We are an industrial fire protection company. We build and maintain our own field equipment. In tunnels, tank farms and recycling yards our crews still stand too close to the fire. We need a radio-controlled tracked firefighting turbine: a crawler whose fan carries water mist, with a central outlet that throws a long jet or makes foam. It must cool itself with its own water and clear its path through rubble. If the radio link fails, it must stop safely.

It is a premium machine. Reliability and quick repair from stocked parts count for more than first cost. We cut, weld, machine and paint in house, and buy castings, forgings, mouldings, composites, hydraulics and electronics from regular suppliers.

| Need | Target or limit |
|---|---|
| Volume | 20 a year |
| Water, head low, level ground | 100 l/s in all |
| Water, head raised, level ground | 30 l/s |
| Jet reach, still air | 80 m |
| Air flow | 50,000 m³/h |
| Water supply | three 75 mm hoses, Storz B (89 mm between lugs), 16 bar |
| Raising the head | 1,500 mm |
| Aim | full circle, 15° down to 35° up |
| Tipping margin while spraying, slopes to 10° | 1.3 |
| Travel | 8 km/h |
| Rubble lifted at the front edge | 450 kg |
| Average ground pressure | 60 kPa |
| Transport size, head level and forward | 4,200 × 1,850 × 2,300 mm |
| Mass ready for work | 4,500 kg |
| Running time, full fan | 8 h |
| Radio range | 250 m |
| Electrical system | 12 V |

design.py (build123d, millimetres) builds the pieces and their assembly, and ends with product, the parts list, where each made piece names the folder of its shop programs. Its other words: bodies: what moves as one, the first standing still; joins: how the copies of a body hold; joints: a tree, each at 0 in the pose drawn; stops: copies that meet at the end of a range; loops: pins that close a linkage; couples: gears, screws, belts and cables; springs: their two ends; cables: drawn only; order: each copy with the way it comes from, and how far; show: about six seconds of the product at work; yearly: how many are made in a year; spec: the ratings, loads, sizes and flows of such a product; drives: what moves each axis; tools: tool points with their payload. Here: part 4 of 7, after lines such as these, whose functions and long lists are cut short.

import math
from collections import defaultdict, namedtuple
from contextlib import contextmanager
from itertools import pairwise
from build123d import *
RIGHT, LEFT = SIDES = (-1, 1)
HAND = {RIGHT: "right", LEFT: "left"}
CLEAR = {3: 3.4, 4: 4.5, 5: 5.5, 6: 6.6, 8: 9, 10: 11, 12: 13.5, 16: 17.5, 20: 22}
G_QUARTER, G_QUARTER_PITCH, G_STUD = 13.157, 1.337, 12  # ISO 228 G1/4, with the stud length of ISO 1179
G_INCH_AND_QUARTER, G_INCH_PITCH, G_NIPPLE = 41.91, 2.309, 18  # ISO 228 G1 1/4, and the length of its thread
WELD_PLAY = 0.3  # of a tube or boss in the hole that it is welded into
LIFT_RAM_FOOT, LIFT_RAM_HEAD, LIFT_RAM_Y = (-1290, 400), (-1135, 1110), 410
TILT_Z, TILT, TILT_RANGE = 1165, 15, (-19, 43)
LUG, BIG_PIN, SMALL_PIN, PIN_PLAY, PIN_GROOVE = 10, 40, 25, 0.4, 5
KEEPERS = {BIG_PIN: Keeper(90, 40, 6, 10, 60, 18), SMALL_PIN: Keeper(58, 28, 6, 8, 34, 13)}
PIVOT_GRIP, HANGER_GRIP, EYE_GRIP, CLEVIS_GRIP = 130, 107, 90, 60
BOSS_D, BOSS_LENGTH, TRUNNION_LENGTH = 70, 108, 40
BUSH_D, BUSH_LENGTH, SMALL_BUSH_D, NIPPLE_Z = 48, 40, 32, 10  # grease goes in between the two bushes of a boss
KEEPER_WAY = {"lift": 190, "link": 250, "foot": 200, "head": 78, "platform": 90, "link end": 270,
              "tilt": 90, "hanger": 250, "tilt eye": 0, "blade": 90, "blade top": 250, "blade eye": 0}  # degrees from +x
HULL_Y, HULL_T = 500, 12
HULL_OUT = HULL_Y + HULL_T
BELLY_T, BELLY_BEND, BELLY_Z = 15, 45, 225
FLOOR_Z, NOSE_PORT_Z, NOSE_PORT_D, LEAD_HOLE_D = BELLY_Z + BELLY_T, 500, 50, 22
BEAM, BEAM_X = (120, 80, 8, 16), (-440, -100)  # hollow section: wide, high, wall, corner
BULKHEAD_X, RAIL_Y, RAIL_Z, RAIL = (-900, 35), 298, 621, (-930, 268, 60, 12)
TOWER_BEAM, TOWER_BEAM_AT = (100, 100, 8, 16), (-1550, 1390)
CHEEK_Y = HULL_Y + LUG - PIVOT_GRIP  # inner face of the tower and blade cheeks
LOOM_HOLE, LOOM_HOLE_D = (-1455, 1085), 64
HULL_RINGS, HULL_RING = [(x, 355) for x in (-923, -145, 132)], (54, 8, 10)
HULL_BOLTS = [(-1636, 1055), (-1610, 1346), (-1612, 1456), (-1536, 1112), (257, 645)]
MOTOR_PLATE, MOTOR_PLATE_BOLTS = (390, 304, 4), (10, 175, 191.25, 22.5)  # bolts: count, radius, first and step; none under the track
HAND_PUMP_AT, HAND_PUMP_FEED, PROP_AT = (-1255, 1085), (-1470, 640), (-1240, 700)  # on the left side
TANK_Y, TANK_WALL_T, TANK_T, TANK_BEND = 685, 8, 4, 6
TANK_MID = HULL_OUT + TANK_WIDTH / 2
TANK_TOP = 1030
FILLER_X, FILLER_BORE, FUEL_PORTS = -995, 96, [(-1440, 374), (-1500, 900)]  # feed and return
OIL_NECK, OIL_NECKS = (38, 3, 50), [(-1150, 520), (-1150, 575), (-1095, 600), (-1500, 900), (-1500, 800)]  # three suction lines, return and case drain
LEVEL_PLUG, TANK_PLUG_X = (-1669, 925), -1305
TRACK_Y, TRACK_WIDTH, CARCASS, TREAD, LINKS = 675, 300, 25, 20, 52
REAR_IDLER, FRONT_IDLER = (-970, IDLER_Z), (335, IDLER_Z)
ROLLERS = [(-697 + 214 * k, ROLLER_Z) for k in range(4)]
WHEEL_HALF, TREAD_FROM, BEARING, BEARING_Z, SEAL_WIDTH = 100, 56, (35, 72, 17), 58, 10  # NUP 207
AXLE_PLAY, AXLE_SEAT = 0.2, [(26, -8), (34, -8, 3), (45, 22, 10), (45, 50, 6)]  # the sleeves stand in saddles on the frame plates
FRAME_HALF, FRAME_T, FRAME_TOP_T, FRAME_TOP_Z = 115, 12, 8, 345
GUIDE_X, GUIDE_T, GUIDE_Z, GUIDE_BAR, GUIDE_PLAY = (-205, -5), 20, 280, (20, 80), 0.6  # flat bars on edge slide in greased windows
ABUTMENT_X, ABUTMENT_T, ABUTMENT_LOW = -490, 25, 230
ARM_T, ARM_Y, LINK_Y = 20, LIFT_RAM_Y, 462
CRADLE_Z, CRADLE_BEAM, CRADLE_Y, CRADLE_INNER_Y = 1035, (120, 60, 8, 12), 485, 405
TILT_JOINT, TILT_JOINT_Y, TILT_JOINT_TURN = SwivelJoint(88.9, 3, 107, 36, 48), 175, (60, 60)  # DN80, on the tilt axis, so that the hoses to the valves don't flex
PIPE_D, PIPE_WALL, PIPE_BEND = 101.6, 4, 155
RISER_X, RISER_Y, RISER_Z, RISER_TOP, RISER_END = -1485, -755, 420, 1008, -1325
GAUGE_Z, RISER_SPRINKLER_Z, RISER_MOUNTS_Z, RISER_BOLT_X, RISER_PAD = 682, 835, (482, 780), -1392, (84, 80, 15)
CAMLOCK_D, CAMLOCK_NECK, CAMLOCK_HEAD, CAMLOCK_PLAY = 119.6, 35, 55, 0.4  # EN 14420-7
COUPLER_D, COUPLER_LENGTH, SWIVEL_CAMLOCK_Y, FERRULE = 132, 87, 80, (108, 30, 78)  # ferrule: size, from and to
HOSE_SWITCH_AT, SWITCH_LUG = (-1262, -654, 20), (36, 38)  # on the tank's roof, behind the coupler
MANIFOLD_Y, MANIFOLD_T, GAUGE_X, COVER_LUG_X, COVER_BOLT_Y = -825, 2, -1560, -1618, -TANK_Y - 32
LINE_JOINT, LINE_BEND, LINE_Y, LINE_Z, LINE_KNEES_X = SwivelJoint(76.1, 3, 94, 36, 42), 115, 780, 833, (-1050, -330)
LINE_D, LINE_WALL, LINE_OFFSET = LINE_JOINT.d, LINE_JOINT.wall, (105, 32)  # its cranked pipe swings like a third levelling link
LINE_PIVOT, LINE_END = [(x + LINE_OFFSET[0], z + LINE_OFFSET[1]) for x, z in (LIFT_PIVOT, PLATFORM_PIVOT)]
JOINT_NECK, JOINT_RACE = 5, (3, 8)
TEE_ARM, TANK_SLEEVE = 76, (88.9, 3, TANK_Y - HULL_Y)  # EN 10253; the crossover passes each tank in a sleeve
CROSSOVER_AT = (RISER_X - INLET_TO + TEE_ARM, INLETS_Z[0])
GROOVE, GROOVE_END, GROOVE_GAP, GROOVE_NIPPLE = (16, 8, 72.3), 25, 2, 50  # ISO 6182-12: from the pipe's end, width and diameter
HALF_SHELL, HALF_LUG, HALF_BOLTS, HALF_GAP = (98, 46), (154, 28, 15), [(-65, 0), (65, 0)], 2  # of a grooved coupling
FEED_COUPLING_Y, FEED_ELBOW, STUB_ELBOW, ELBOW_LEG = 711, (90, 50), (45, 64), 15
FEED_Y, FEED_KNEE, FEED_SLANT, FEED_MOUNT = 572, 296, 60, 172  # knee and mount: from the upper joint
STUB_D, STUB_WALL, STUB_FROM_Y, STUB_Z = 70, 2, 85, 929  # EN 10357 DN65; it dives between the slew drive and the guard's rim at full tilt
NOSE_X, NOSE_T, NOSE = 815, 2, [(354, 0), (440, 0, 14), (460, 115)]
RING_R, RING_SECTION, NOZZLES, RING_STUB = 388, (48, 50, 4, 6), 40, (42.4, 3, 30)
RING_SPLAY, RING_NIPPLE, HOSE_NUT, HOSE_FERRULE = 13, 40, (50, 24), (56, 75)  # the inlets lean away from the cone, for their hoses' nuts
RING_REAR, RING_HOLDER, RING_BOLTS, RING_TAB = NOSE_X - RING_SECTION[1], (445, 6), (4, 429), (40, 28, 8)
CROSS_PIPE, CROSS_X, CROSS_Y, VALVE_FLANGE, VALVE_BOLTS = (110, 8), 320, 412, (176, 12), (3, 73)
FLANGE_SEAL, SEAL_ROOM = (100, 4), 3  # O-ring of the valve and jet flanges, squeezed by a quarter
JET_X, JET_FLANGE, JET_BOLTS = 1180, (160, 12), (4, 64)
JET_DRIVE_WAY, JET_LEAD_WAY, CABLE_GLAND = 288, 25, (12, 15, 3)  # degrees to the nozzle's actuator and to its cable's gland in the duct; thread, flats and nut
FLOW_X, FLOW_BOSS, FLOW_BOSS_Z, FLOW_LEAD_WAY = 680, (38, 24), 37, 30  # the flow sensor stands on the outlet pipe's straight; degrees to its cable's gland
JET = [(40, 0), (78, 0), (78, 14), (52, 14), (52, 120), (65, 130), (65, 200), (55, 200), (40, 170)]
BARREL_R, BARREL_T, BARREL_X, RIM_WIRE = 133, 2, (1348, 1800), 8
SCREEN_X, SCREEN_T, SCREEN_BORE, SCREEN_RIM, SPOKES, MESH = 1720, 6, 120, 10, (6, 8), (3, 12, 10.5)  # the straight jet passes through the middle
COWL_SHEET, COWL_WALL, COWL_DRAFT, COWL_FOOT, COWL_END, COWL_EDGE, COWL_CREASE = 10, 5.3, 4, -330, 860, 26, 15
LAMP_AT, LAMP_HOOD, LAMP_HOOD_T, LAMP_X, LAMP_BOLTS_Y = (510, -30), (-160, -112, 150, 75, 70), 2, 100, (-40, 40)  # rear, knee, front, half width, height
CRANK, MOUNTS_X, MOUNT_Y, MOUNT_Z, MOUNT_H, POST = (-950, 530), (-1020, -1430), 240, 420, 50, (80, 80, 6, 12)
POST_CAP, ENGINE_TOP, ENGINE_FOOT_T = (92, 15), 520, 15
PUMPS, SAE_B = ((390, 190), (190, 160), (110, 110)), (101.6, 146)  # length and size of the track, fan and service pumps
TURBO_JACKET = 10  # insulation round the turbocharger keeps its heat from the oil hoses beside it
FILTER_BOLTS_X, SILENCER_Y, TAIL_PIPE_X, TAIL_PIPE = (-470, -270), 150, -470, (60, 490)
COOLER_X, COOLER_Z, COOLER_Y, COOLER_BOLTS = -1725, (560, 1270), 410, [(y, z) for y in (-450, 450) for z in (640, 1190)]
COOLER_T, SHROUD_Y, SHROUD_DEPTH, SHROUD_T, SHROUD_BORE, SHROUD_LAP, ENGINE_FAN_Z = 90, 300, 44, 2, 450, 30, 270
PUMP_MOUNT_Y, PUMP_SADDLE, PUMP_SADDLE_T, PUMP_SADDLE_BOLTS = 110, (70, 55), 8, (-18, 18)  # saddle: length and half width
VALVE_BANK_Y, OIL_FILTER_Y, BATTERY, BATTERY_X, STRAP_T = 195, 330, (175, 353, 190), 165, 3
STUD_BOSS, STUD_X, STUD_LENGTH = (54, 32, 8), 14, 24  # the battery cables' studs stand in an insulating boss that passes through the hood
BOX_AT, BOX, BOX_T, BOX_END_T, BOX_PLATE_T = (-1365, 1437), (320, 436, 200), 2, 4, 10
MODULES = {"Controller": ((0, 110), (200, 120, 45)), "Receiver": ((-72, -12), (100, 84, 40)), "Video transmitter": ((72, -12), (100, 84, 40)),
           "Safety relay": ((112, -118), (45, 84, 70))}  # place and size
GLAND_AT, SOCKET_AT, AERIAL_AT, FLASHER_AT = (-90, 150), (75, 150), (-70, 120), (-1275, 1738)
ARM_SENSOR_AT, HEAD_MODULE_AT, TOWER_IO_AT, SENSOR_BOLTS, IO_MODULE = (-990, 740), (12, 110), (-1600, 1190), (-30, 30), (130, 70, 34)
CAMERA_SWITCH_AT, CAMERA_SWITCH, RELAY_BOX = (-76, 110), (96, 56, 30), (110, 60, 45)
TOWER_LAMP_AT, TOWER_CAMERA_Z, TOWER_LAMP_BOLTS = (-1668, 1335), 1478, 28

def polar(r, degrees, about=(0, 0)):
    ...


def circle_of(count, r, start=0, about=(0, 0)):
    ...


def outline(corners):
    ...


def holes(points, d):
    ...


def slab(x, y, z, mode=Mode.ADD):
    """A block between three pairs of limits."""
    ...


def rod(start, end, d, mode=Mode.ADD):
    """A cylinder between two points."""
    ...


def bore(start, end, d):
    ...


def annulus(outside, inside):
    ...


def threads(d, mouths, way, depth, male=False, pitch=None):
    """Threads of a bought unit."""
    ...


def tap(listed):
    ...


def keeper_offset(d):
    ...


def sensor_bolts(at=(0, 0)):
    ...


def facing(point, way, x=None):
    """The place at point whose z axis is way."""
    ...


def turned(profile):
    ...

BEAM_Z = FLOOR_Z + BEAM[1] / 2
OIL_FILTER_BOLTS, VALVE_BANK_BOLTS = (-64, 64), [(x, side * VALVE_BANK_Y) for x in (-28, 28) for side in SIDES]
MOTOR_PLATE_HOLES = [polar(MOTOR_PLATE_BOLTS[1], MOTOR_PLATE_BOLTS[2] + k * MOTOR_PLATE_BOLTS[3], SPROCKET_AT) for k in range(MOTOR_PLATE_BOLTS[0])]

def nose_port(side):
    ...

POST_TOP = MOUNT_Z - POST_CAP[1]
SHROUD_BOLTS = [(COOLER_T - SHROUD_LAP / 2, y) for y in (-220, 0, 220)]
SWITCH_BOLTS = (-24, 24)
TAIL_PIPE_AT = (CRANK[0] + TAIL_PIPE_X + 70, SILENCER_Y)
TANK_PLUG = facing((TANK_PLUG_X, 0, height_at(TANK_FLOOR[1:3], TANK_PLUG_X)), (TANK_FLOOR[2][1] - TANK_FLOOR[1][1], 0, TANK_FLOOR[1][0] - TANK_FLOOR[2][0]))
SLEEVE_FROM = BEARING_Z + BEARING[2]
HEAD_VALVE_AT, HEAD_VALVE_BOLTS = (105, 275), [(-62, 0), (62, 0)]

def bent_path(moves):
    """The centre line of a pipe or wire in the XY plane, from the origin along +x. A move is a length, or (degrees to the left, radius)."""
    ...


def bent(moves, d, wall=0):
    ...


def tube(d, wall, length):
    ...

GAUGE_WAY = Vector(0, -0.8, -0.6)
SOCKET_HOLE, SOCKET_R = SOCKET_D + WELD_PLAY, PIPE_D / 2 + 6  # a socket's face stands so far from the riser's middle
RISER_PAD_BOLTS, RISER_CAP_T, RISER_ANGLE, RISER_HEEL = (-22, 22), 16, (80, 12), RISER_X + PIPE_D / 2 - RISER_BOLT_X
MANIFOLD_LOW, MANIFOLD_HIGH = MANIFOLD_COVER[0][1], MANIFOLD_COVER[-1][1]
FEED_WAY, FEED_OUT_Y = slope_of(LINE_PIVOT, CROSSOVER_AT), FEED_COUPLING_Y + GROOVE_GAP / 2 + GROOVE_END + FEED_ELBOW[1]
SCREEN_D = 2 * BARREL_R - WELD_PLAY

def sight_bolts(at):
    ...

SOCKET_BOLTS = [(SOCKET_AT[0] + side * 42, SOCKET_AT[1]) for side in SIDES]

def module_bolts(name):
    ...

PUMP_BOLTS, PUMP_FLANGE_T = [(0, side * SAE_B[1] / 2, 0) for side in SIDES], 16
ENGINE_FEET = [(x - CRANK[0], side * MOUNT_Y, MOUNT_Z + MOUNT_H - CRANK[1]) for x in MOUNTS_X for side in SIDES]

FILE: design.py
ENGINE_THREADS = threads(12, PUMP_BOLTS, (-1, 0, 0), 25) + threads(10, [(x, side * 35, ENGINE_TOP) for x in FILTER_BOLTS_X for side in SIDES], (0, 0, -1), 20)


def make_engine():
    """From the face of the flywheel housing, on the crankshaft."""
    with BuildPart() as part:
        slab((-600, -110), (-150, 150), (-90, 330))  # block
        slab((-590, -90), (-125, 125), (330, 440))  # head
        slab((-570, -120), (-85, 85), (440, ENGINE_TOP))
        slab((-450, -130), (-130, 130), (-185, -90))  # sump
        fillet(part.edges().filter_by(Axis.Z), 20)
        rod((0, 0, 0), (-110, 0, 0), 410)
        for x, y, z in ENGINE_FEET:
            slab((x - 35, x + 35), (0, y + math.copysign(35, y)), (z, z + ENGINE_FOOT_T))
            bore((x, y, z), (x, y, z + ENGINE_FOOT_T), CLEAR[12])
        for side in SIDES:  # inlet and exhaust manifolds
            rod((-530, side * 150, 385), (-150, side * 150, 385), 70)
        rod((-400 - TURBO_JACKET, 190, 310), (-260 + TURBO_JACKET, 190, 310), 130 + 2 * TURBO_JACKET)  # turbocharger in its jacket
        rod((-330, -190, 110), (-110, -190, 110), 100)  # starter
        rod((-610, -195, 250), (-520, -195, 250), 130)  # alternator
        rod((-300, 140, 90), (-300, 250, 90), 90)  # oil filter
        rod((-600, 0, 0), (-622, 0, 0), 140)
        rod((-600, 0, ENGINE_FAN_Z), (-655, 0, ENGINE_FAN_Z), 130)
        with BuildSketch(Plane.YZ.offset(-650)), Locations((0, ENGINE_FAN_Z)), PolarLocations(130, 7):  # cooling fan
            RectangleRounded(160, 70, 20)
        extrude(amount=20)
        bore((0, 0, 0), (-10, 0, 0), SAE_B[0])
        tap(ENGINE_THREADS)
    return part.part


MOUNT_THREADS = threads(12, [(0, 0, 0)], (0, 0, -1), 15, male=True) + threads(12, [(0, 0, MOUNT_H)], (0, 0, -1), 20)


def make_engine_mount():
    with BuildPart() as part:
        with BuildSketch(Plane.XZ):
            add(outline([(0, 0), (35, 0), (35, 5), (29, MOUNT_H / 2, 40), (35, MOUNT_H - 5), (35, MOUNT_H), (0, MOUNT_H)]))
        revolve(axis=Axis.Z)
        tap(MOUNT_THREADS)
    return part.part


def pump_threads(k):
    return threads(12, [(PUMPS[k][0], y, z) for _, y, z in PUMP_BOLTS], (-1, 0, 0), 20)


def pump(k, through_drive=True):
    """SAE B two-bolt flange at the origin, the body along +x."""
    length, size = PUMPS[k]
    with BuildPart() as part:
        with BuildSketch(Plane.YZ):
            RectangleRounded(SAE_B[1] + 30, 120, 40)
        extrude(amount=PUMP_FLANGE_T)
        rod((-9, 0, 0), (length, 0, 0), SAE_B[0] - 0.1)
        with BuildSketch(Plane.YZ.offset(45)):
            RectangleRounded(108, size, 25)
        extrude(amount=length - 45)
        if through_drive:
            with BuildSketch(Plane.YZ.offset(length)):
                RectangleRounded(SAE_B[1] + 30, 120, 40)
            extrude(amount=-24)
            bore((length, 0, 0), (length - 10, 0, 0), SAE_B[0])
            tap(pump_threads(k))
        for x, y, z in PUMP_BOLTS:
            bore((x, y, z), (PUMP_FLANGE_T, y, z), CLEAR[12])
    return part.part


def make_track_pump():
    return pump(0)


PUMP_FOOT_THREADS = threads(10, [(BEAM_X[0] - CRANK[0] - PUMPS[0][0] + x, 0, -PUMPS[1][1] / 2) for x in PUMP_SADDLE_BOLTS], (0, 0, 1), 18)


def make_fan_pump():
    with BuildPart() as part:
        add(pump(1))
        tap(PUMP_FOOT_THREADS)
    return part.part


def make_service_pump():
    return pump(2, through_drive=False)


def make_hand_pump():
    with BuildPart() as part:
        slab((-45, 45), (-30, 30), (0, 8))
        slab((-20, 20), (-30, 30), (8, 30))
        slab((-80, 60), (-30, 30), (30, 75))
        rod((40, -30, 52), (40, -62, 52), 26)  # plunger
        rod((10, -66, 52), (190, -66, 52), 18)  # lever
        rod((-55, 0, 75), (-55, 0, 95), 34)  # selector: lift, brakes or shut
        for at in sensor_bolts():
            bore((*at, 0), (*at, 8), CLEAR[8])
            bore((*at, 30), (*at, 75), 19)
    return part.part


def canister(side, d):
    """A drum along the engine's top, on two feet."""
    rear, front = FILTER_BOLTS_X
    with BuildPart() as part:
        rod((rear - 80, side * SILENCER_Y, 120), (front + 80, side * SILENCER_Y, 120), d)
        fillet(part.edges().filter_by(GeomType.CIRCLE), 18)
        for x in FILTER_BOLTS_X:
            slab((x - 20, x + 20), (side * 15, side * SILENCER_Y), (0, 6))
            slab((x - 20, x + 20), (side * (SILENCER_Y - 10), side * SILENCER_Y), (0, 60))
            bore((x, side * 35, 0), (x, side * 35, 6), CLEAR[10])
        if side == LEFT:
            outlet = (TAIL_PIPE_AT[0] - CRANK[0], SILENCER_Y)
            rod((*outlet, 120), (*outlet, TAIL_PIPE[1]), TAIL_PIPE[0])
            bore((*outlet, 220), (*outlet, TAIL_PIPE[1]), TAIL_PIPE[0] - 4)
    return part.part


def make_air_filter():
    return canister(RIGHT, 180)


def make_silencer():
    return canister(LEFT, 170)


def make_rain_cap():
    """From the tail pipe's end: a clamp band with a weighted flap, and a skirt over the hole in the hood."""
    r = TAIL_PIPE[0] / 2
    with BuildPart() as part:
        add(turned([(r, 0), (r, -28), (62, -38), (62, -36), (r + 3, -26), (r + 3, 0)]))
        rod((0, 0, 0), (0, 0, 2), 2 * r + 12)
        slab((-r - 16, -r - 1), (-5, 5), (-20, 6))  # clamp lug and hinge
        slab((-r - 55, 10), (-1.5, 1.5), (1, 16))  # counterweight
    return part.part


COOLER_THREADS = [t for z, way in zip(COOLER_Z, (1, -1)) for t in threads(6, [(x, y, z) for x, y in SHROUD_BOLTS], (0, 0, way), 14)]


def make_cooler():
    low, high = COOLER_Z
    with BuildPart() as part:
        slab((0, COOLER_T), (-COOLER_Y, COOLER_Y), (low, high))
        with BuildSketch(Plane.YZ), Locations((0, (low + high) / 2)), GridLocations(1, 40, 1, 15):  # rows of fins between the header tanks
            Rectangle(2 * SHROUD_Y, 28)
        extrude(amount=8, mode=Mode.SUBTRACT)
        tap(COOLER_THREADS)
        for y, z in COOLER_BOLTS:
            slab((-5, 0), (y - 65 * math.copysign(1, y), y + 20 * math.copysign(1, y)), (z - 30, z + 30))
            bore((-5, y, z), (0, y, z), CLEAR[10])
    return part.part


def make_valve_bank():
    with BuildPart() as part:
        slab((-42, 42), (-VALVE_BANK_Y - 15, VALVE_BANK_Y + 15), (0, 12))
        for y in range(-140, 141, 70):  # inlet, lift, blade, head, and brake and speed sections, each with its coils
            slab((-42, 42), (y - 33, y + 33), (12, 105))
            rod((-115, y, 60), (115, y, 60), 44)
        for x, y in VALVE_BANK_BOLTS:
            bore((x, y, 0), (x, y, 12), CLEAR[8])
    return part.part


def make_head_valve_block():
    with BuildPart() as part:
        slab((-74, 74), (-30, 30), (0, 8))
        slab((-46, 46), (-30, 30), (8, 70))
        for x in (-23, 23):  # slew and tilt
            rod((x, -62, 42), (x, 62, 42), 38)
        for x, y in HEAD_VALVE_BOLTS:
            bore((x, y, 0), (x, y, 8), CLEAR[8])
    return part.part


def make_oil_filter():
    with BuildPart() as part:
        rod((0, 0, 12), (0, 0, 220), 94)
        fillet(part.edges().sort_by(Axis.Z)[-1], 20)
        slab((-40, 40), (-80, 80), (0, 12))
        for y in OIL_FILTER_BOLTS:
            bore((0, y, 0), (0, y, 12), CLEAR[8])
    return part.part


def make_battery():
    x, y, z = BATTERY
    with BuildPart() as part:
        slab((-x / 2, x / 2), (-y / 2, y / 2), (0, z))
        fillet(part.edges().filter_by(Axis.X).group_by(Axis.Z)[-1], 8)
        for side in SIDES:
            rod((-55, side * 135, z), (-55, side * 135, z + 18), 18)
    return part.part


def fitting_threads(d, length, pitch=None):
    return threads(d, [(0, 0, 0)], (0, 0, -1), length, male=True, pitch=pitch)


def hexagon(flats, high):
    with BuildPart() as part:
        with BuildSketch():
            RegularPolygon(flats / 2, 6, major_radius=False)
        extrude(amount=high)
    return part.part


OIL_STUD, ELBOW_TAIL, ADAPTOR_END, TAIL_END = 14, (56, 0, 72), 40, 28
OIL_THREADS, G_THREADS, NIPPLE_THREADS = fitting_threads(24, OIL_STUD, 1.5), fitting_threads(G_QUARTER, G_STUD, G_QUARTER_PITCH), fitting_threads(6, 6)


def make_oil_adaptor():
    with BuildPart() as part:
        add(hexagon(32, 12))
        rod((0, 0, 12), (0, 0, ADAPTOR_END), 25)
        tap(OIL_THREADS)
        bore((0, 0, -OIL_STUD), (0, 0, ADAPTOR_END), 17)
    return part.part


def make_hose_tail():
    with BuildPart() as part:
        add(hexagon(19, 7))
        rod((0, 0, 7), (0, 0, TAIL_END), 10)
        tap(G_THREADS)
        bore((0, 0, -G_STUD), (0, 0, TAIL_END), 6)
    return part.part


TEE_Z = 16


def make_hose_tee():
    with BuildPart() as part:
        add(hexagon(19, 7))
        rod((0, 0, 7), (0, 0, TAIL_END + TEE_Z / 2), 12)
        rod((0, 0, TEE_Z), (TAIL_END - 6, 0, TEE_Z), 10)
        tap(G_THREADS)
        bore((0, 0, -G_STUD), (0, 0, TAIL_END + TEE_Z / 2), 6)
        bore((0, 0, TEE_Z), (TAIL_END, 0, TEE_Z), 5)
    return part.part


def make_grease_nipple():
    with BuildPart() as part:
        add(hexagon(7, 3))
        rod((0, 0, 3), (0, 0, 7), 4.5)
        with Locations((0, 0, 8)):
            Sphere(3.25)
        tap(NIPPLE_THREADS)
    return part.part


def make_oil_elbow():
    with BuildPart() as part:
        add(hexagon(32, 14))
        rod((0, 0, 14), (0, 0, 30), 26)
        with Locations((0, 0, 30)):
            Sphere(16)
        rod((0, 0, 30), ELBOW_TAIL, 24)
        with Locations(facing(ELBOW_TAIL, Vector(0, 0, 30) - Vector(ELBOW_TAIL))):  # the hose's ferrule and nut
            Cylinder(16, 26, align=(Align.CENTER, Align.CENTER, Align.MIN))
            add(Pos(0, 0, 30) * hexagon(32, 16))
        tap(OIL_THREADS)
    return part.part


def make_filler_neck():
    return tube(114, (114 - FILLER_BORE) / 2, 130)


def make_filler_cap():
    with BuildPart() as part:
        with BuildSketch(Plane.XZ):
            add(outline([(0, -20), (FILLER_BORE / 2, -20), (FILLER_BORE / 2, 0), (59, 0), (59, 42, 12), (0, 46)]))
        revolve(axis=Axis.Z)
    return part.part


# ======== Bought: water fittings ========

def make_storz_coupling():
    """Storz B: 89 between the lugs."""
    way = 66
    with BuildPart() as part:
        with BuildSketch(Plane.XZ):
            add(outline([(way / 2, 0), (44, 0), (44, 22), (63, 26), (63, 48), (way / 2, 48)]))
        revolve(axis=Axis.Z)
        for side in SIDES:
            slab((side * 44.5, side * 56), (-14, 14), (48, 62))
    return part.part


def make_camlock_adaptor():
    """From its weld end. The poppet, which a probe in the coupler holds open, is left out"""
    r, head, end = PIPE_D / 2, CAMLOCK_D / 2, CAMLOCK_NECK + CAMLOCK_HEAD
    groove = [(head, end - 36), (head - 6, end - 30), (head - 6, end - 24), (head, end - 18)]
    return turned([(r - PIPE_WALL, 0), (r, 0), (r, CAMLOCK_NECK - 6), (head, CAMLOCK_NECK), *groove, (head, end - 2), (head - 2, end), (r - PIPE_WALL, end)])


def make_camlock_coupler():
    """From its mouth. Its two cams, which lock it in the adaptor's groove, are left out"""
    r, socket, head = PIPE_D / 2, (CAMLOCK_D + CAMLOCK_PLAY) / 2, COUPLER_D / 2
    with BuildPart() as part:
        with BuildSketch(Plane.XZ):
            add(outline([(socket + 2, 0), (head, 0), (head, CAMLOCK_HEAD + 4), (59, CAMLOCK_HEAD + 10), (59, COUPLER_LENGTH - 6), (r, COUPLER_LENGTH), (r - PIPE_WALL, COUPLER_LENGTH),
                         (r - PIPE_WALL, CAMLOCK_HEAD), (socket, CAMLOCK_HEAD), (socket, 2)]))
        revolve(axis=Axis.Z)
        for side in SIDES:  # cam levers
            slab((-7, 7), (side * 62, side * 76), (2, 64))
        with Locations(Pos(0, -100, 36) * Rot(0, 90, 0)):
            Torus(27, 3)
    return part.part


def make_hose_ferrule():
    """The weld nipple at an end of the short hose, and the collar that holds its braid."""
    r, (d, start, end) = PIPE_D / 2, FERRULE
    return turned([(r - PIPE_WALL, 0), (r, 0), (r, start), (d / 2, start + 3), (d / 2, start + 10), (d / 2 - 1, start + 12), (d / 2 - 1, end - 10), (d / 2, end - 8), (d / 2, end), (r - PIPE_WALL, end)])


def make_weld_tee():
    with BuildPart() as part:
        for d, mode in ((LINE_D, Mode.ADD), (LINE_D - 2 * LINE_WALL, Mode.SUBTRACT)):
            rod((-TEE_ARM, 0, 0), (TEE_ARM, 0, 0), d + 0.2, mode)
            rod((0, 0, 0), (0, TEE_ARM, 0), d, mode)
    return part.part


def grooved(moves):
    """A fitting along x that begins with a rolled groove; its wall is 2.9."""
    (start, width, d), wall = GROOVE, (LINE_D - STUB_D - WELD_PLAY) / 2
    with BuildPart() as part:
        add(bent(moves, LINE_D, wall))
        with BuildSketch(Plane.YZ.offset(start - wall)):
            annulus(LINE_D - wall, d - 2 * wall)
        extrude(amount=GROOVE_END - start + wall - 0.5)
        with BuildSketch(Plane.YZ.offset(start)):
            annulus(LINE_D + 1, d)
        extrude(amount=width, mode=Mode.SUBTRACT)
    return part.part


def make_groove_nipple():
    return grooved([GROOVE_NIPPLE])


def make_feed_elbow():
    return grooved([GROOVE_END, FEED_ELBOW, ELBOW_LEG])


def make_stub_elbow():
    return grooved([GROOVE_END, STUB_ELBOW, ELBOW_LEG])


COUPLING_THREADS = threads(10, [(*at, HALF_GAP / 2) for at in HALF_BOLTS], (0, 0, 1), HALF_LUG[2] - HALF_GAP / 2)


def make_coupling_cap(bolt_hole=CLEAR[10]):
    """About the pipe, which lies along y. Its keys stand in the grooves with play, and its half of the gasket is drawn with it"""
    (d, width), (span, lug, high), key = HALF_SHELL, HALF_LUG, GROOVE_GAP / 2 + GROOVE[0] + 1
    with BuildPart() as part:
        rod((0, -width / 2, 0), (0, width / 2, 0), d)
        with BuildSketch():
            RectangleRounded(span, lug, 10)
            holes(HALF_BOLTS, bolt_hole)
        extrude(amount=high)
        split(bisect_by=Plane.XY.offset(HALF_GAP / 2))
        bore((0, -width, 0), (0, width, 0), GROOVE[2] + 0.4)
        bore((0, -key, 0), (0, key, 0), LINE_D)
    return part.part


def make_coupling_base():
    return make_coupling_cap(10)

def nipple_threads(mouth, way, male):
    return threads(G_INCH_AND_QUARTER, [mouth], way, G_NIPPLE, male, G_INCH_PITCH)


RING_BORE, NUT_SEAT = RING_STUB[0] - 2 * RING_STUB[1], G_NIPPLE - 3
NIPPLE_END_THREADS = nipple_threads((0, 0, RING_NIPPLE), (0, 0, -1), True)
HOSE_NUT_THREADS = threads(G_INCH_AND_QUARTER, [(0, 0, 0)], (0, 0, -1), NUT_SEAT, pitch=G_INCH_PITCH)


def make_weld_nipple():
    with BuildPart() as part:
        rod((0, 0, 0), (0, 0, RING_NIPPLE - G_NIPPLE), RING_STUB[0])
        tap(NIPPLE_END_THREADS)
        bore((0, 0, 0), (0, 0, RING_NIPPLE), RING_BORE)
    return part.part


def make_ring_hose_end():
    """Union nut and ferrule, from the flat seal that lies on a nipple's end."""
    with BuildPart() as part:
        with Locations((0, 0, -NUT_SEAT)):
            add(hexagon(*HOSE_NUT))
        rod((0, 0, 0), (0, 0, HOSE_NUT[1]), RING_STUB[0])
        rod((0, 0, HOSE_NUT[1] - NUT_SEAT + 6), (0, 0, HOSE_FERRULE[1] - NUT_SEAT), HOSE_FERRULE[0])
        tap(HOSE_NUT_THREADS)
        bore((0, 0, 0), (0, 0, HOSE_FERRULE[1]), 32)
    return part.part


def joint_housing(joint, inlet=None):
    """The ball race's housing, along z from its inlet; inlet is the length of a leg that comes up the x axis."""
    with BuildPart() as part:
        if inlet:
            with Locations(facing((-inlet, 0, -joint.bend - JOINT_NECK), (0, -1, 0), (1, 0, 0))):
                add(bent([inlet - joint.bend, (90, joint.bend), JOINT_NECK], joint.d, joint.wall))
        add(tube(joint.housing, (joint.housing - joint.d) / 2 + joint.wall, joint.length))
        bore((0, 0, joint.length / 4), (0, 0, joint.length), joint.d + 0.1)
        bore((0, 0, joint.length / 2 - 0.1), (0, 0, joint.length / 2 + JOINT_RACE[1] + 0.1), joint.d + 2 * JOINT_RACE[0] + 0.1)
    return part.part


def joint_elbow(joint, turn):
    """The part that turns, from the housing's mouth; it leaves toward its y."""
    spigot = 0.75 * joint.length - 0.1
    with BuildPart() as part:
        with Locations(Pos(-spigot, 0, 0)):
            add(bent([spigot + JOINT_NECK, turn, JOINT_NECK], joint.d, joint.wall))
        with BuildSketch(Plane.YZ.offset(-joint.length / 2)):
            annulus(joint.d + 2 * JOINT_RACE[0], joint.d - joint.wall)
        extrude(amount=JOINT_RACE[1])
    return part.part


def make_tilt_joint():
    return joint_housing(TILT_JOINT, TILT_Z - CRADLE_Z - CRADLE_BEAM[1])


def make_tilt_elbow():
    return joint_elbow(TILT_JOINT, TILT_JOINT_TURN)


def make_line_joint():
    return joint_housing(LINE_JOINT)


def make_line_elbow():
    return joint_elbow(LINE_JOINT, (90, LINE_JOINT.bend))


DRAIN_THREADS = fitting_threads(16, RISER_CAP_T, 1.5)


def make_drain_cock():
    with BuildPart() as part:
        add(hexagon(27, 40))
        rod((0, 0, 40), (0, 0, 58), 18)
        rod((0, 0, 22), (0, 30, 22), 10)
        slab((-22, 22), (26, 31), (15, 29))
        tap(DRAIN_THREADS)
    return part.part


def make_pressure_gauge():
    """Its stem stands on the riser; the dial looks outboard."""
    dial = Vector(0, 0, (RISER_X - GAUGE_X) / -GAUGE_WAY.Y - SOCKET_R)
    out = Vector(-GAUGE_WAY.Y, 0, -GAUGE_WAY.Z)
    with BuildPart() as part:
        add(hexagon(17, 6))
        rod((0, 0, 6), dial, 12)
        rod(dial - out * 10, dial + out * 13, 63)
        bore(dial + out * 11, dial + out * 13, 56)
        tap(G_THREADS)
    return part.part


SPRINKLER_THREADS, SPRINKLER_INLET = fitting_threads(10, 15), (0, -22, 22)


def sprinkler(path, stud, inlet=None):
    """A thin pipe that forks into two self-cooling nozzles."""
    tip = Vector(path[-1])
    with BuildPart() as part:
        add(hexagon(17, 8))
        for a, b in pairwise(path):
            rod(a, b, 11)
            with Locations(b):
                Sphere(7.5)
        for side in SIDES:
            rod(tip, tip + Vector(side * 32, 0, -26), 14)
        if inlet:
            rod((0, 0, inlet[2]), inlet, 9)
        tap(stud)
    return part.part


def make_deck_sprinkler():
    return sprinkler([(0, 0, 8), (0, 0, 42), (0, 125, 42), (0, 125, -15)], SPRINKLER_THREADS, SPRINKLER_INLET)


def make_riser_sprinkler():
    return sprinkler([(0, 0, 8), (0, 0, 100)], G_THREADS)


NOZZLE_THREADS = fitting_threads(G_QUARTER, NOSE_T + G_STUD, G_QUARTER_PITCH)


def make_mist_nozzle():
    with BuildPart() as part:
        add(hexagon(19, 9))
        rod((0, 0, 9), (0, 0, 28), 16)
        tap(NOZZLE_THREADS)
        bore((0, 0, -NOSE_T - G_STUD), (0, 0, 28), 4.5)
    return part.part


JET_THREADS, JET_DRIVE = threads(10, [(x, y, 0) for x, y in circle_of(*JET_BOLTS, 45)], (0, 0, 1), JET[2][1]), (100, 22, 40, 118)  # actuator: reach, half width, from and to


def make_jet():
    """A spring behind the baffle holds 10 bar at any flow. The actuator slides the mouth forward for a straight jet, or back for a cone of 40 degrees that falls wholly on the mesh."""
    reach, half, start, end = JET_DRIVE
    with BuildPart() as part:
        with BuildSketch(Plane.XZ):
            add(outline(JET))
            add(outline([(0, 40), (8, 50), (8, 160), (34, 180), (34, 190), (0, 190)]))  # baffle
        revolve(axis=Axis.Z)
        slab((-45, 45), (-2, 2), (55, 95))
        with Locations(Pos(0, 0, (start + end) / 2) * Rot(0, 0, JET_DRIVE_WAY) * Pos(reach, 0, 0)):
            Box(reach - 45, 2 * half, end - start, align=(Align.MAX, Align.CENTER, Align.CENTER))
        tap(JET_THREADS)
    return part.part


def make_foam_mesh():
    t, pitch, hole = MESH
    count = int(BARREL_R / pitch)
    grid = [(pitch * i, pitch * j) for i in range(-count, count + 1) for j in range(-count, count + 1)]
    with BuildPart() as part:
        with BuildSketch():
            annulus(SCREEN_D - 2, SCREEN_BORE)
            with Locations(*[p for p in grid if SCREEN_BORE / 2 + pitch < math.hypot(*p) < BARREL_R - pitch]):
                Rectangle(hole, hole, mode=Mode.SUBTRACT)
        extrude(amount=t)
    return part.part


VALVE_INLET, VALVE_OUTLET, VALVE_Y, VALVE_LENGTH = polar(125, 222), 95, 54, 102


def ring_inlet(side, along=0):
    """A place of the head on the line from the nozzle ring back to a water valve; its z axis points to the ring."""
    x, y = polar(1, -RING_SPLAY)
    return facing((RING_REAR - along * x, side * (RING_R - along * y), 0), (x, side * y, 0), (-y, side * x, 0))


RING_TO_VALVE = (RING_REAR - CROSS_X) / math.cos(math.radians(RING_SPLAY))


def valve_outlet(side, along):
    """A point of a water valve, so far out along its outlet."""
    return ring_inlet(side, RING_TO_VALVE - along).position - Vector(CROSS_X, side * (CROSS_Y + VALVE_FLANGE[1]), 0)


VALVE_THREADS = {side: nipple_threads(valve_outlet(side, VALVE_OUTLET), valve_outlet(side, 0) - valve_outlet(side, 1), True) for side in SIDES}


def make_right_water_valve(side=RIGHT):
    """Two valves in one body: to the foam barrel through its flange, and forward to the nozzle ring. Motors open each as far as the controller asks, and springs shut them."""
    y, inlet = side * VALVE_Y, (VALVE_INLET[0], side * VALVE_Y, VALVE_INLET[1])
    with BuildPart() as part:
        rod((0, 0, 0), (0, side * 12, 0), VALVE_FLANGE[0])
        rod((0, 0, 0), (0, side * VALVE_LENGTH, 0), 108)
        rod((0, y, 0), inlet, TILT_JOINT.d)
        rod(valve_outlet(side, 20), valve_outlet(side, VALVE_OUTLET - G_NIPPLE), RING_STUB[0])
        tap(VALVE_THREADS[side])
        slab((-42, 22), (side * 14, side * 80), (40, 140))  # actuators
        bore((0, 0, 0), (0, side * (VALVE_LENGTH - 6), 0), 92)
        with BuildSketch(Plane.XZ):
            annulus(FLANGE_SEAL[0] + 2 * FLANGE_SEAL[1], FLANGE_SEAL[0] - 3)
        extrude(amount=-side * SEAL_ROOM, mode=Mode.SUBTRACT)
        bore((0, y, 0), inlet, TILT_JOINT.d - 2 * TILT_JOINT.wall)
        bore(valve_outlet(side, 20), valve_outlet(side, VALVE_OUTLET), RING_BORE)
        for x, z in circle_of(*VALVE_BOLTS, 45):
            bore((x, 0, z), (x, side * 12, z), CLEAR[10])
    return part.part


def make_left_water_valve():
    return make_right_water_valve(LEFT)


# ======== Bought: electrics ========

CAMERA_HALF = 40
CAMERA_THREADS = [t for side in SIDES for t in threads(6, [(x, side * CAMERA_HALF, z) for x, z in sight_bolts((0, 0))], (0, -side, 0), 10)]
IMAGER_THREADS = threads(6, [(x, 0, z) for x, z in sight_bolts((0, 0))], (0, -1, 0), 10)


def make_camera():
    with BuildPart() as part:
        with BuildSketch(Plane.YZ.offset(-75)):  # sunshade
            annulus(76, 65)
            with Locations((0, -32)):
                Rectangle(80, 64, mode=Mode.SUBTRACT)
        extrude(amount=172)
        rod((-70, 0, 0), (75, 0, 0), 66)
        rod((-70, 0, 0), (-112, 0, 0), 24)
        slab((-32, 32), (-CAMERA_HALF, CAMERA_HALF), (-12, 10))
        bore((75, 0, 0), (70, 0, 0), 50)
        tap(CAMERA_THREADS)
    return part.part


def make_thermal_imager():
    with BuildPart() as part:
        slab((-38, 32), (-62, 0), (-23, 23))
        fillet(part.edges().filter_by(Axis.X), 6)
        rod((32, -31, 0), (48, -31, 0), 40)
        tap(IMAGER_THREADS)
    return part.part


LAMP_HALF = LAMP_HOOD[3] - LAMP_HOOD_T
COWL_LAMP_THREADS = (threads(6, [(0, y, 0) for y in LAMP_BOLTS_Y], (0, 0, 1), 12)
                     + [t for side in SIDES for t in threads(6, [(0, side * LAMP_HALF, LAMP_HOOD[4] / 2)], (0, -side, 0), 12)])
TOWER_LAMP_THREADS = threads(10, [(side * TOWER_LAMP_BOLTS, 0, 0) for side in SIDES], (0, 0, 1), 15)
HEADLAMP_THREADS = threads(10, [(0, 0, 0)], (0, 0, 1), 15)


def make_cowl_lamp():
    with BuildPart() as part:
        slab((-110, 44), (-LAMP_HALF, LAMP_HALF), (0, LAMP_HOOD[4] - 6))
        for y in (-46, 0, 46):  # reflectors
            bore((44, y, 32), (38, y, 32), 40)
        tap(COWL_LAMP_THREADS)
    return part.part


def make_tower_lamp():
    with BuildPart() as part:
        with BuildSketch(Plane.XZ):
            add(outline([(0, 0), (42, 0), (57, 45), (57, 80, 5), (50, 80), (50, 76), (0, 80)]))
        revolve(axis=Axis.Z)
        tap(TOWER_LAMP_THREADS)
    return part.part


def make_headlamp():
    """Its z axis points outboard and its y axis up or down."""
    with BuildPart() as part:
        slab((-28, 34), (-45, 45), (12, 105))
        fillet(part.edges().filter_by(Axis.X), 14)
        rod((0, 0, 0), (0, 0, 20), 34)
        bore((34, 0, 58), (30, 0, 58), 72)
        tap(HEADLAMP_THREADS)
    return part.part


AERIAL_STUD, PLUG_STUD = 15, 11
FLASHER_THREADS, AERIAL_THREADS, GLAND_THREADS = fitting_threads(10, 10), fitting_threads(10, AERIAL_STUD), fitting_threads(24, PLUG_STUD, 1.5)
SOCKET_THREADS = threads(5, [(x - SOCKET_AT[0], 0, 0) for x, _ in SOCKET_BOLTS], (0, 0, 1), 10)
SWITCH_THREADS = threads(5, [(0, y, 0) for y in SWITCH_BOLTS], (0, 0, 1), 10)


def make_flasher():
    with BuildPart() as part:
        rod((0, 0, 0), (0, 0, 30), 30)
        rod((-35, 0, 45), (45, 0, 45), 58)
        fillet(part.edges().filter_by(GeomType.CIRCLE).group_by(Axis.X)[-1], 18)
        with BuildSketch(Plane.YZ.offset(-35)), Locations((0, 45)):  # sunshade
            annulus(64, 56)
            Rectangle(64, 64, align=(Align.MIN, Align.CENTER), rotation=180, mode=Mode.SUBTRACT)
        extrude(amount=88)
        tap(FLASHER_THREADS)
    return part.part


def make_sounder():
    with BuildPart() as part:
        with BuildSketch(Plane.XZ):
            add(outline([(0, 0), (18, 0), (18, 22), (32, 30), (32, 44), (26, 44), (26, 40), (0, 38)]))
        revolve(axis=Axis.Z)
        tap(HEADLAMP_THREADS)
    return part.part


def grommet(d, wall, body=4, lip=5, flange=3):
    r = d / 2
    return turned([(r - body, -flange), (r + lip, -flange), (r + lip, 0), (r, 0), (r, wall), (r + lip, wall), (r + lip, wall + flange), (r - body, wall + flange)])


def make_loom_grommet():
    return grommet(LOOM_HOLE_D, HULL_T)


def make_nose_grommet():
    return grommet(NOSE_PORT_D, BELLY_T)


def make_lead_grommet():
    return grommet(LEAD_HOLE_D, COWL_WALL, body=2, lip=2.5, flange=2)


CABLE_GLAND_THREADS, GLAND_NUT_THREADS = fitting_threads(CABLE_GLAND[0], 8, 1.5), threads(CABLE_GLAND[0], [(0, 0, 0)], (0, 0, 1), CABLE_GLAND[2], pitch=1.5)


def make_cable_gland():
    """EN 62444, for a cable of 6."""
    _, flats, high = CABLE_GLAND
    with BuildPart() as part:
        add(hexagon(flats, high))
        rod((0, 0, high), (0, 0, 12), flats - 1)
        tap(CABLE_GLAND_THREADS)
        bore((0, 0, -8), (0, 0, 12), 7)
    return part.part


def make_gland_nut():
    with BuildPart() as part:
        add(hexagon(*CABLE_GLAND[1:]))
        tap(GLAND_NUT_THREADS)
    return part.part


HOSE_SWITCH_THREADS, BLOCK_PLUG_THREADS, BLOCK_PLUG = fitting_threads(12, 48, 1), fitting_threads(16, 10, 1.5), (20, 40, 28)  # size, height and the place of its cable


def make_hose_switch():
    """From its lock nut; it senses with the end of its thread."""
    with BuildPart() as part:
        add(hexagon(17, 4))
        rod((0, 0, 4), (0, 0, 22), 11)
        tap(HOSE_SWITCH_THREADS)
    return part.part


FLOW_SENSOR_THREADS, FLOW_PLUG, PRESSURE_SENSOR_END = fitting_threads(24, 20, 1.5), (-28, 0, 28), 55


def make_flow_sensor():
    """From its sealing lock nut; the paddle wheel dips into the pipe, and the plug points upstream."""
    with BuildPart() as part:
        add(hexagon(30, 10))
        rod((0, 0, -FLOW_BOSS[1]), (0, 0, 40), 21)
        rod((0, 0, FLOW_PLUG[2]), FLOW_PLUG, 14)
        rod((0, -3, -FLOW_BOSS[1]), (0, 3, -FLOW_BOSS[1]), 18)
        tap(FLOW_SENSOR_THREADS)
    return part.part


def make_pressure_sensor():
    with BuildPart() as part:
        add(hexagon(22, 10))
        rod((0, 0, 10), (0, 0, 35), 20)
        rod((0, 0, 35), (0, 0, PRESSURE_SENSOR_END), 14)  # plug
        tap(G_THREADS)
    return part.part


def make_block_plug():
    with BuildPart() as part:
        rod((0, 0, 0), (0, 0, BLOCK_PLUG[1]), BLOCK_PLUG[0])
        rod((0, 0, BLOCK_PLUG[2]), (BLOCK_PLUG[0], 0, BLOCK_PLUG[2]), 18)
        tap(BLOCK_PLUG_THREADS)
    return part.part


def make_aerial():
    with BuildPart() as part:
        with BuildSketch(Plane.XZ):
            add(outline([(0, 0), (46, 0), (46, 38, 8), (8, 38), (4, 80), (3, 128), (0, 128)]))
        revolve(axis=Axis.Z)
        tap(AERIAL_THREADS)
    return part.part


def make_round_plug():
    with BuildPart() as part:
        with BuildSketch(Plane.XZ):
            add(outline([(0, 0), (21, 0), (21, 28), (25, 28), (25, 62), (17, 66), (17, 95), (0, 95)]))
        revolve(axis=Axis.Z)
        tap(GLAND_THREADS)
    return part.part


def make_loom_plug():
    with BuildPart() as part:
        slab((-50, 50), (-24, 24), (0, 24))
        slab((-40, 40), (-21, 21), (24, 78))
        rod((-40, 0, 56), (-80, 0, 56), 30)
        tap(SOCKET_THREADS)
    return part.part


def make_stop_button():
    with BuildPart() as part:
        slab((-34, 34), (-34, 34), (0, 55))
        fillet(part.edges().filter_by(Axis.Z), 8)
        with BuildSketch(Plane.XZ):
            add(outline([(0, 55), (14, 55), (14, 68), (30, 68), (30, 80, 8), (0, 85)]))
        revolve(axis=Axis.Z)
        tap(SWITCH_THREADS)
    return part.part


def studded_base(high):
    x, y, z = STUD_BOSS
    with BuildPart() as part:
        with BuildSketch():
            RectangleRounded(x, y, 6)
        extrude(amount=-z)
        slab((-34, 34), (-34, 34), (0, high))
        for side in SIDES:  # each under a rubber boot
            rod((side * STUD_X, 0, -z), (side * STUD_X, 0, -STUD_LENGTH), 20)
        tap(SWITCH_THREADS)
    return part.part


def make_isolator():
    with BuildPart() as part:
        add(studded_base(30))
        rod((0, 0, 30), (0, 0, 42), 50)
        slab((-28, 28), (-6, 6), (42, 60))
    return part.part


def make_jump_socket():
    with BuildPart() as part:
        add(studded_base(14))
        rod((0, 0, 14), (0, 0, 40), 52)
        rod((0, 0, 40), (0, 0, 50), 60)  # cap
    return part.part


def make_angle_sensor():
    with BuildPart() as part:
        slab((-38, 38), (-22, 22), (0, 4))
        slab((-21, 21), (-22, 22), (4, 20))
        for x in SENSOR_BOLTS:
            bore((x, 0, 0), (x, 0, 4), CLEAR[6])
    return part.part


FUSE_HOLDER = (110, 36, 32)


def make_main_fuse():
    x, y, z = FUSE_HOLDER
    with BuildPart() as part:
        slab((-x / 2, x / 2), (-y / 2, y / 2), (0, z))
        fillet(part.edges().filter_by(Axis.X).group_by(Axis.Z)[-1], 8)
        for at in sensor_bolts():
            bore((*at, 0), (*at, 4), CLEAR[6])
            bore((*at, 4), (*at, z), 12)
    return part.part


def make_box_fuse():
    return make_main_fuse()


def make_io_module(size=IO_MODULE):
    x, y, z = size
    with BuildPart() as part:
        slab((-x / 2, x / 2), (-y / 2, y / 2), (0, z))
        chamfer(part.edges().group_by(Axis.Z)[-1], 4)
        for at in sensor_bolts():
            bore((*at, 0), (*at, 4), CLEAR[6])
            bore((*at, 4), (*at, z), 12)
    return part.part


def make_camera_switch():
    return make_io_module(CAMERA_SWITCH)


def make_relay_box():
    return make_io_module(RELAY_BOX)


def make_module(name):
    (x0, y0), (w, h, high) = MODULES[name]
    with BuildPart() as part:
        slab((-w / 2, w / 2), (-h / 2, h / 2), (0, high))
        chamfer(part.edges().group_by(Axis.Z)[-1], 4)
        for x, y in module_bolts(name):
            slab((x - x0 - 8, x - x0 + 8), (y - y0 - 8, y - y0 + 8), (0, 4))
            bore((x - x0, y - y0, 0), (x - x0, y - y0, 4), CLEAR[5])
    return part.part


# ======== Where each copy sits, what it moves with, what joins it, and the order in which it goes on ========

places, bodies, fasteners, joins, order = defaultdict(list), defaultdict(list), {}, [], [[]]
joints, loops, couples, stops, springs, drives = [], [], [], [], [], []
FAR = 2500  # a move that ends outside the machine
UP, DOWN, FRONT, REAR, ORIGIN = Vector(0, 0, 1), Vector(0, 0, -1), Vector(1, 0, 0), Vector(-1, 0, 0), Location()


def across(side):
    return Vector(0, side, 0)


def upright(degrees):
    """The direction in the side view that lies so far above +x."""
    x, z = polar(1, degrees)
    return Vector(x, 0, z)


def way_of(at, *local):
    """A direction of that place, in the machine; its z axis if none is named."""
    return (at * Pos(*(local or (0, 0, 1)))).position - at.position


def on_side(at, side, y, way=None, x=FRONT):
    """The place at (x, z), y out from the middle, with its z axis across the machine: outward, unless way says otherwise."""
    return facing((at[0], side * y, at[1]), across(way or side), x)


def pipe_place(start, heading, toward):
    """The place of a bent pipe that starts along heading, and whose bends to the left go toward that direction."""
    return facing(start, heading.cross(toward), heading)


def pipe_end(moves):
    """The end of a bent pipe in its own frame, with the z axis pointing out of it."""
    path = bent_path(moves)
    return facing(path @ 1, path % 1, UP)


def copy(body, piece, at, **joined):
    places[piece].append(at)
    name = f"{piece}-{len(places[piece])}"
    bodies[body].append(name)
    joins.extend([name, other, how] for how, others in joined.items() for other in others)
    return name


def put(names, way=None, travel=FAR, out=(), **how):
    """A step of the order; out lists the further moves that lead out of a tight place."""
    if out:
        how["path"] = [tuple(move) for move in (way.normalized() * travel, *out)]
    elif way:
        how |= {"from": tuple(way), "travel": travel}
    order[-1].append({"put": names, **how})


def fit(body, piece, at, way=None, travel=FAR, out=(), **joined):
    name = copy(body, piece, at, **joined)
    put([name], way, travel, out)
    return name


@contextmanager
def aside(name, way, travel=FAR, out=()):
    """What is fitted within is built on the bench, and goes on as one."""
    order.append([])
    yield
    steps = order.pop()
    order[-1].append({"group": name, "steps": steps})
    put(["@" + name], way, travel, out)


def fasten(names, at, points, way, travel, out, spread):
    """All in one step or, with spread, one by one from that far outside their circle."""
    for group, p in zip([[name] for name in names] if spread else [names], points):
        put(group, way, travel, [way_of(at, *p, 0).normalized() * spread, *out] if spread else out)


def screws(body, size, at, points=((0, 0),), z=0, out=(), spread=0):
    """Screws such as "Bolt M10x20" whose heads bear at z on that place."""
    kind, d, length = size.replace("x", " ").replace(" M", " ").rsplit(" ", 2)
    fasteners[size] = (kind, int(d), int(length))
    fasten([copy(body, size, at * Pos(*p, z)) for p in points], at, points, way_of(at), int(length) + 8, out, spread)


def nuts(body, d, at, points, z, out=(), spread=0):
    fasteners[f"Nut M{d}"] = ("Nut", d, 0)
    fasten([copy(body, f"Nut M{d}", at * Pos(*p, z) * Rot(180, 0, 0)) for p in points], at, points, -way_of(at), 20, out, spread)


def screwed_in(body, piece, at, travel=30):
    return fit(body, piece, at, way_of(at), travel)


def sensor(body, piece, at, out=()):
    fit(body, piece, at, way_of(at), 100, out)
    screws(body, "Cap screw M6x12", at, sensor_bolts(), 4, [way_of(at) * 40, *out])


def side_points(points, side):
    """(x, z) of the machine, as (x, y) of a place at the origin whose z axis points to that side."""
    return [(x, -side * z) for x, z in points]


def pin(body, piece, centre, y, inward, joint, frame=ORIGIN, entry=-1, out=()):
    """A pin that runs from the face at y along inward, with its keeper and screws on that face."""
    d, way = BIG_PIN if piece == "Pivot pin" else SMALL_PIN, polar(1, KEEPER_WAY[joint]) if isinstance(joint, str) else joint
    keeper, at = KEEPERS[d], frame * facing((centre[0], y, centre[1]), across(inward), (way[0], 0, way[1]))
    fit(body, piece, at, way_of(at) * entry, 160, out if entry < 0 else ())
    seat = at * Pos(keeper_offset(d), 0, 0)
    fit(body, "Large keeper" if d == BIG_PIN else "Small keeper", seat, way_of(at, 1, 0, 0), 12, out and [way_of(at) * -24, *out])
    screws(body, f"Bolt M{keeper.screw}x16", seat * Rot(180, 0, 0), [(0, side * keeper.pitch / 2) for side in SIDES], keeper.thick, out and [way_of(at) * -8, *out])


def bushes(body, boss, at):
    for end in SIDES:
        fit(body, "Pivot bush", at * Pos(0, 0, end * (BOSS_LENGTH - BUSH_LENGTH) / 2), way_of(at) * end, BUSH_LENGTH + 5, press=[boss])
    screwed_in(body, "Grease nipple", at * facing((BOSS_D / 2, 0, NIPPLE_Z), FRONT), 12)


def boss_place(centre, side, y):
    """The grease nipple's half of the boss points to the gap between arm and link."""
    return on_side(centre, side, y, -side if y > (ARM_Y + LINK_Y) / 2 else side)


def weld_nuts(body, d, at, points, to):
    put([copy(body, f"Weld nut M{d}", at * Pos(*p) * Rot(180, 0, 0), weld=[to]) for p in points], -way_of(at), 30)


def hinge(name, on, moves, at, axis=(0, -1, 0), y=0, **more):
    point = tuple(at) if isinstance(at, Vector) else (at[0], y, at[1])
    joints.append({"name": name, "type": "hinge", "on": on, "moves": moves, "at": point, "axis": tuple(axis), **more})


# Cylinders work in pairs, of which a drive names one; their brake is the load-holding valve
def cylinder(name, ram, side, y, foot, eye, on, pulls, way, across_x=1):
    """A cylinder pinned at its foot to one body and at its eye to another."""
    tag, run = f"{HAND[side]} {name.lower()}", Vector(eye[0] - foot[0], 0, eye[1] - foot[1])
    barrel = copy(f"{tag} cylinder", f"{name} cylinder", facing((foot[0], side * y, foot[1]), run, across(across_x)))
    piston = copy(f"{tag} rod", f"{name} rod", facing((eye[0], side * y, eye[1]), run, across(side)))
    put([barrel, piston], way)
    hinge(f"{tag} cylinder", on, f"{tag} cylinder", foot, y=side * y)
    joints.append({"name": f"{tag} stroke", "type": "slide", "on": f"{tag} cylinder", "moves": f"{tag} rod", "at": (eye[0], side * y, eye[1]), "axis": tuple(run.normalized()),
                   "range": [ram.closed - run.length, ram.closed + ram.stroke - run.length]})
    loops.append({"between": [f"{tag} rod", pulls], "at": (eye[0], side * y, eye[1]), "axis": (0, 1, 0)})
    return [barrel, piston]


def wheel(name, piece, at, side, carrier):
    """A roller or idler, complete with axle, bearings and seals, and packed with grease. The front idler gets its sleeves in the fork."""
    place, kind = on_side(at, side, TRACK_Y), "Wheel" if carrier == "frame" else "Idler"
    rim = fit(name, piece, place)
    shaft = fit(carrier, f"{kind} axle", place, across(side), 240)
    for end in (place, place * Rot(180, 0, 0)):
        seat = end * Pos(0, 0, BEARING_Z)
        put([copy(carrier, "Bearing inner ring", seat, press=[shaft]), copy(name, "Bearing outer ring", seat, press=[rim])], way_of(end), 70)
        fit(name, "Wheel seal", seat * Pos(0, 0, BEARING[2] + 2), way_of(end), 50, press=[rim])
        if carrier == "frame":
            fit(carrier, "Wheel sleeve", end * Pos(0, 0, (SLEEVE_FROM + FRAME_HALF - AXLE_PLAY) / 2), way_of(end), 50)
    hinge(name, carrier, name, at, (0, 1, 0), side * TRACK_Y)
    return rim


def axle_bolts(body, centres, side, half):
    for way in SIDES:
        screws(body, "Bolt M16x40", facing((0, side * TRACK_Y + way * half, 0), across(way), FRONT), side_points(centres, way))


PROP_PLACE = on_side(PROP_AT, LEFT, TANK_Y + RISER_PAD[2], x=UP)
FEED_PLACE = on_side(polar(FEED_MOUNT, FEED_WAY, LINE_PIVOT), LEFT, HULL_OUT + RISER_PAD[2], x=upright(FEED_WAY - 90)) * Pos(LINE_D / 2 - RISER_HEEL, 0, 0)

def build_hull():
    belly = fit("frame", "Belly", ORIGIN)
    fit("frame", "Battery tray", Pos(BATTERY_X, 0, FLOOR_Z), UP, weld=[belly])
    bulkheads = [fit("frame", "Bulkhead", Pos(x, 0, 0), UP, weld=[belly]) for x in BULKHEAD_X]
    beams = [fit("frame", piece, Pos(x, 0, BEAM_Z), UP, weld=[belly]) for piece, x in zip(("Rear track beam", "Front track beam"), BEAM_X)]
    for side in SIDES:
        for way in SIDES:
            fit("frame", "Ram lug", Pos(0, side * LIFT_RAM_Y + way * (PIVOT_GRIP - LUG) / 2, 0), UP, weld=[belly])
        for piece, x in zip(("Front engine post", "Rear engine post"), MOUNTS_X):
            at = Pos(x, side * MOUNT_Y, POST_TOP)
            fit("frame", "Post cap", at, UP, weld=[fit("frame", piece, at, UP, weld=[belly])])
        fit("frame", "Deck rail", Pos(0, side * RAIL_Y, RAIL_Z), UP, weld=bulkheads)
        fit("frame", "Blade cheek", Pos(0, side * (CHEEK_Y + LUG / 2), 0), FRONT, weld=[belly])
    walls = {side: fit("frame", f"{HAND[side].title()} hull side", Pos(0, side * (HULL_Y + HULL_T / 2), 0), across(side), weld=[belly, *bulkheads, *beams]) for side in SIDES}
    beam = fit("frame", "Tower beam", Pos(TOWER_BEAM_AT[0], 0, TOWER_BEAM_AT[1]), UP, weld=walls.values())
    fit("frame", "Box plate", Pos(0, -HULL_OUT - BOX_PLATE_T / 2, 0), across(RIGHT), weld=[walls[RIGHT]])
    for at in OIL_NECKS:
        fit("frame", "Oil neck", on_side(at, LEFT, HULL_OUT, RIGHT), across(LEFT), weld=[walls[LEFT]])
    for side, wall in walls.items():
        fit("frame", "Tower cheek", Pos(0, side * (CHEEK_Y + LUG / 2), 0), FRONT, weld=[beam])
        fit("frame", "Cooler strip", Pos(COOLER_X + LUG / 2, 0, 0) * Rot(0, 0, 90 - 90 * side), REAR, weld=[wall])
        roof = fit("frame", "Tank roof", Pos(0, side * TANK_MID, 0), across(side), weld=[wall])
        floor = fit("frame", "Tank floor", Pos(0, side * TANK_MID, 0), across(side), weld=[wall, roof])
        weld_nuts("frame", 10, Pos(0, side * TANK_MID, 0) * TANK_PLUG * Pos(0, 0, -TANK_T), [(0, 0)], floor)
        tank = fit("frame", "Tank wall", Pos(0, side * (TANK_Y - TANK_WALL_T / 2), 0), across(side), weld=[roof, floor])
        fit("frame", "Tank sleeve", on_side(CROSSOVER_AT, side, HULL_Y), across(side), weld=[wall, tank])
        neck = Pos(FILLER_X, side * TANK_MID, TANK_TOP)
        fit("frame", "Filler neck", neck, UP, weld=[roof])
        put([copy("frame", "Hull ring", on_side(at, side, HULL_OUT), weld=[wall]) for at in HULL_RINGS], across(side), 100)
        if side == RIGHT:
            for z in RISER_MOUNTS_Z:
                fit("frame", "Riser pad", on_side((RISER_BOLT_X, z), side, TANK_Y), across(side), weld=[tank])
            for z in (MANIFOLD_LOW + MANIFOLD_T + LUG / 2, MANIFOLD_HIGH - MANIFOLD_T - LUG / 2):
                fit("frame", "Cover lug", Pos(COVER_LUG_X, COVER_BOLT_Y, z), across(side), weld=[tank])
            fit("frame", "Switch lug", Pos(*HOSE_SWITCH_AT[:2], TANK_TOP), UP, 50, weld=[roof])
        else:
            fit("frame", "Riser pad", PROP_PLACE * Pos(0, 0, -RISER_PAD[2]), across(side), weld=[tank])
            fit("frame", "Riser pad", FEED_PLACE * Pos(0, 0, -RISER_PAD[2]), across(side), weld=[wall])
        middle = Pos(0, side * TRACK_Y, 0)
        inner = fit("frame", "Inner frame plate", middle * Pos(0, -side * (FRAME_HALF + FRAME_T / 2), 0), across(side), weld=beams)
        top = fit("frame", "Frame top", middle, across(side), weld=[inner])
        webs = [fit("frame", "Abutment", middle * Pos(ABUTMENT_X, 0, 0), across(side), weld=[inner, top])]
        for x in GUIDE_X:
            fit("frame", "Guide plate", middle * Pos(x, 0, GUIDE_Z) * Rot(0, 0, 90 + 90 * side), across(side), weld=[inner, top])
            webs.append(fit("frame", "Guide plate", middle * Pos(x, 0, GUIDE_Z) * Rot(0, 0, 90 - 90 * side), across(side), weld=[top]))
        outer = fit("frame", "Outer frame plate", middle * Pos(0, side * (FRAME_HALF + FRAME_T / 2), 0), across(side), weld=[top, *webs])
        for way, plate in ((-side, inner), (side, outer)):
            put([copy("frame", "Axle seat", middle * Pos(x, way * (FRAME_HALF - FRAME_T / 2), z), weld=[plate]) for x, z in (REAR_IDLER, *ROLLERS)], DOWN, 300)
    for side in SIDES:
        fit("frame", "Filler cap", Pos(FILLER_X, side * TANK_MID, TANK_TOP + 130), UP, 40)
        fit("frame", "Nose grommet", nose_port(side), -way_of(nose_port(side)), 200)
        screws("frame", "Black bolt M16x20", on_side(LEVEL_PLUG, side, TANK_Y))
        screws("frame", "Black bolt M10x16", Pos(0, side * TANK_MID, 0) * TANK_PLUG)
        screws("frame", "Bolt M8x12", on_side((0, 0), side, HULL_OUT), side_points(HULL_BOLTS, side))
        fit("frame", "Motor plate", Pos(0, side * (HULL_OUT + MOTOR_PLATE[2] / 2), 0), across(side), 20, [UP * 100, across(side) * FAR])
        screws("frame", "Bolt M10x16", on_side((0, 0), side, HULL_OUT + MOTOR_PLATE[2]), side_points(MOTOR_PLATE_HOLES, side), out=[UP * 120, across(side) * FAR])
    for at, side in (*((at, RIGHT) for at in FUEL_PORTS), (HAND_PUMP_FEED, LEFT)):
        screwed_in("frame", "Hose tail", on_side(at, side, HULL_Y, -side))
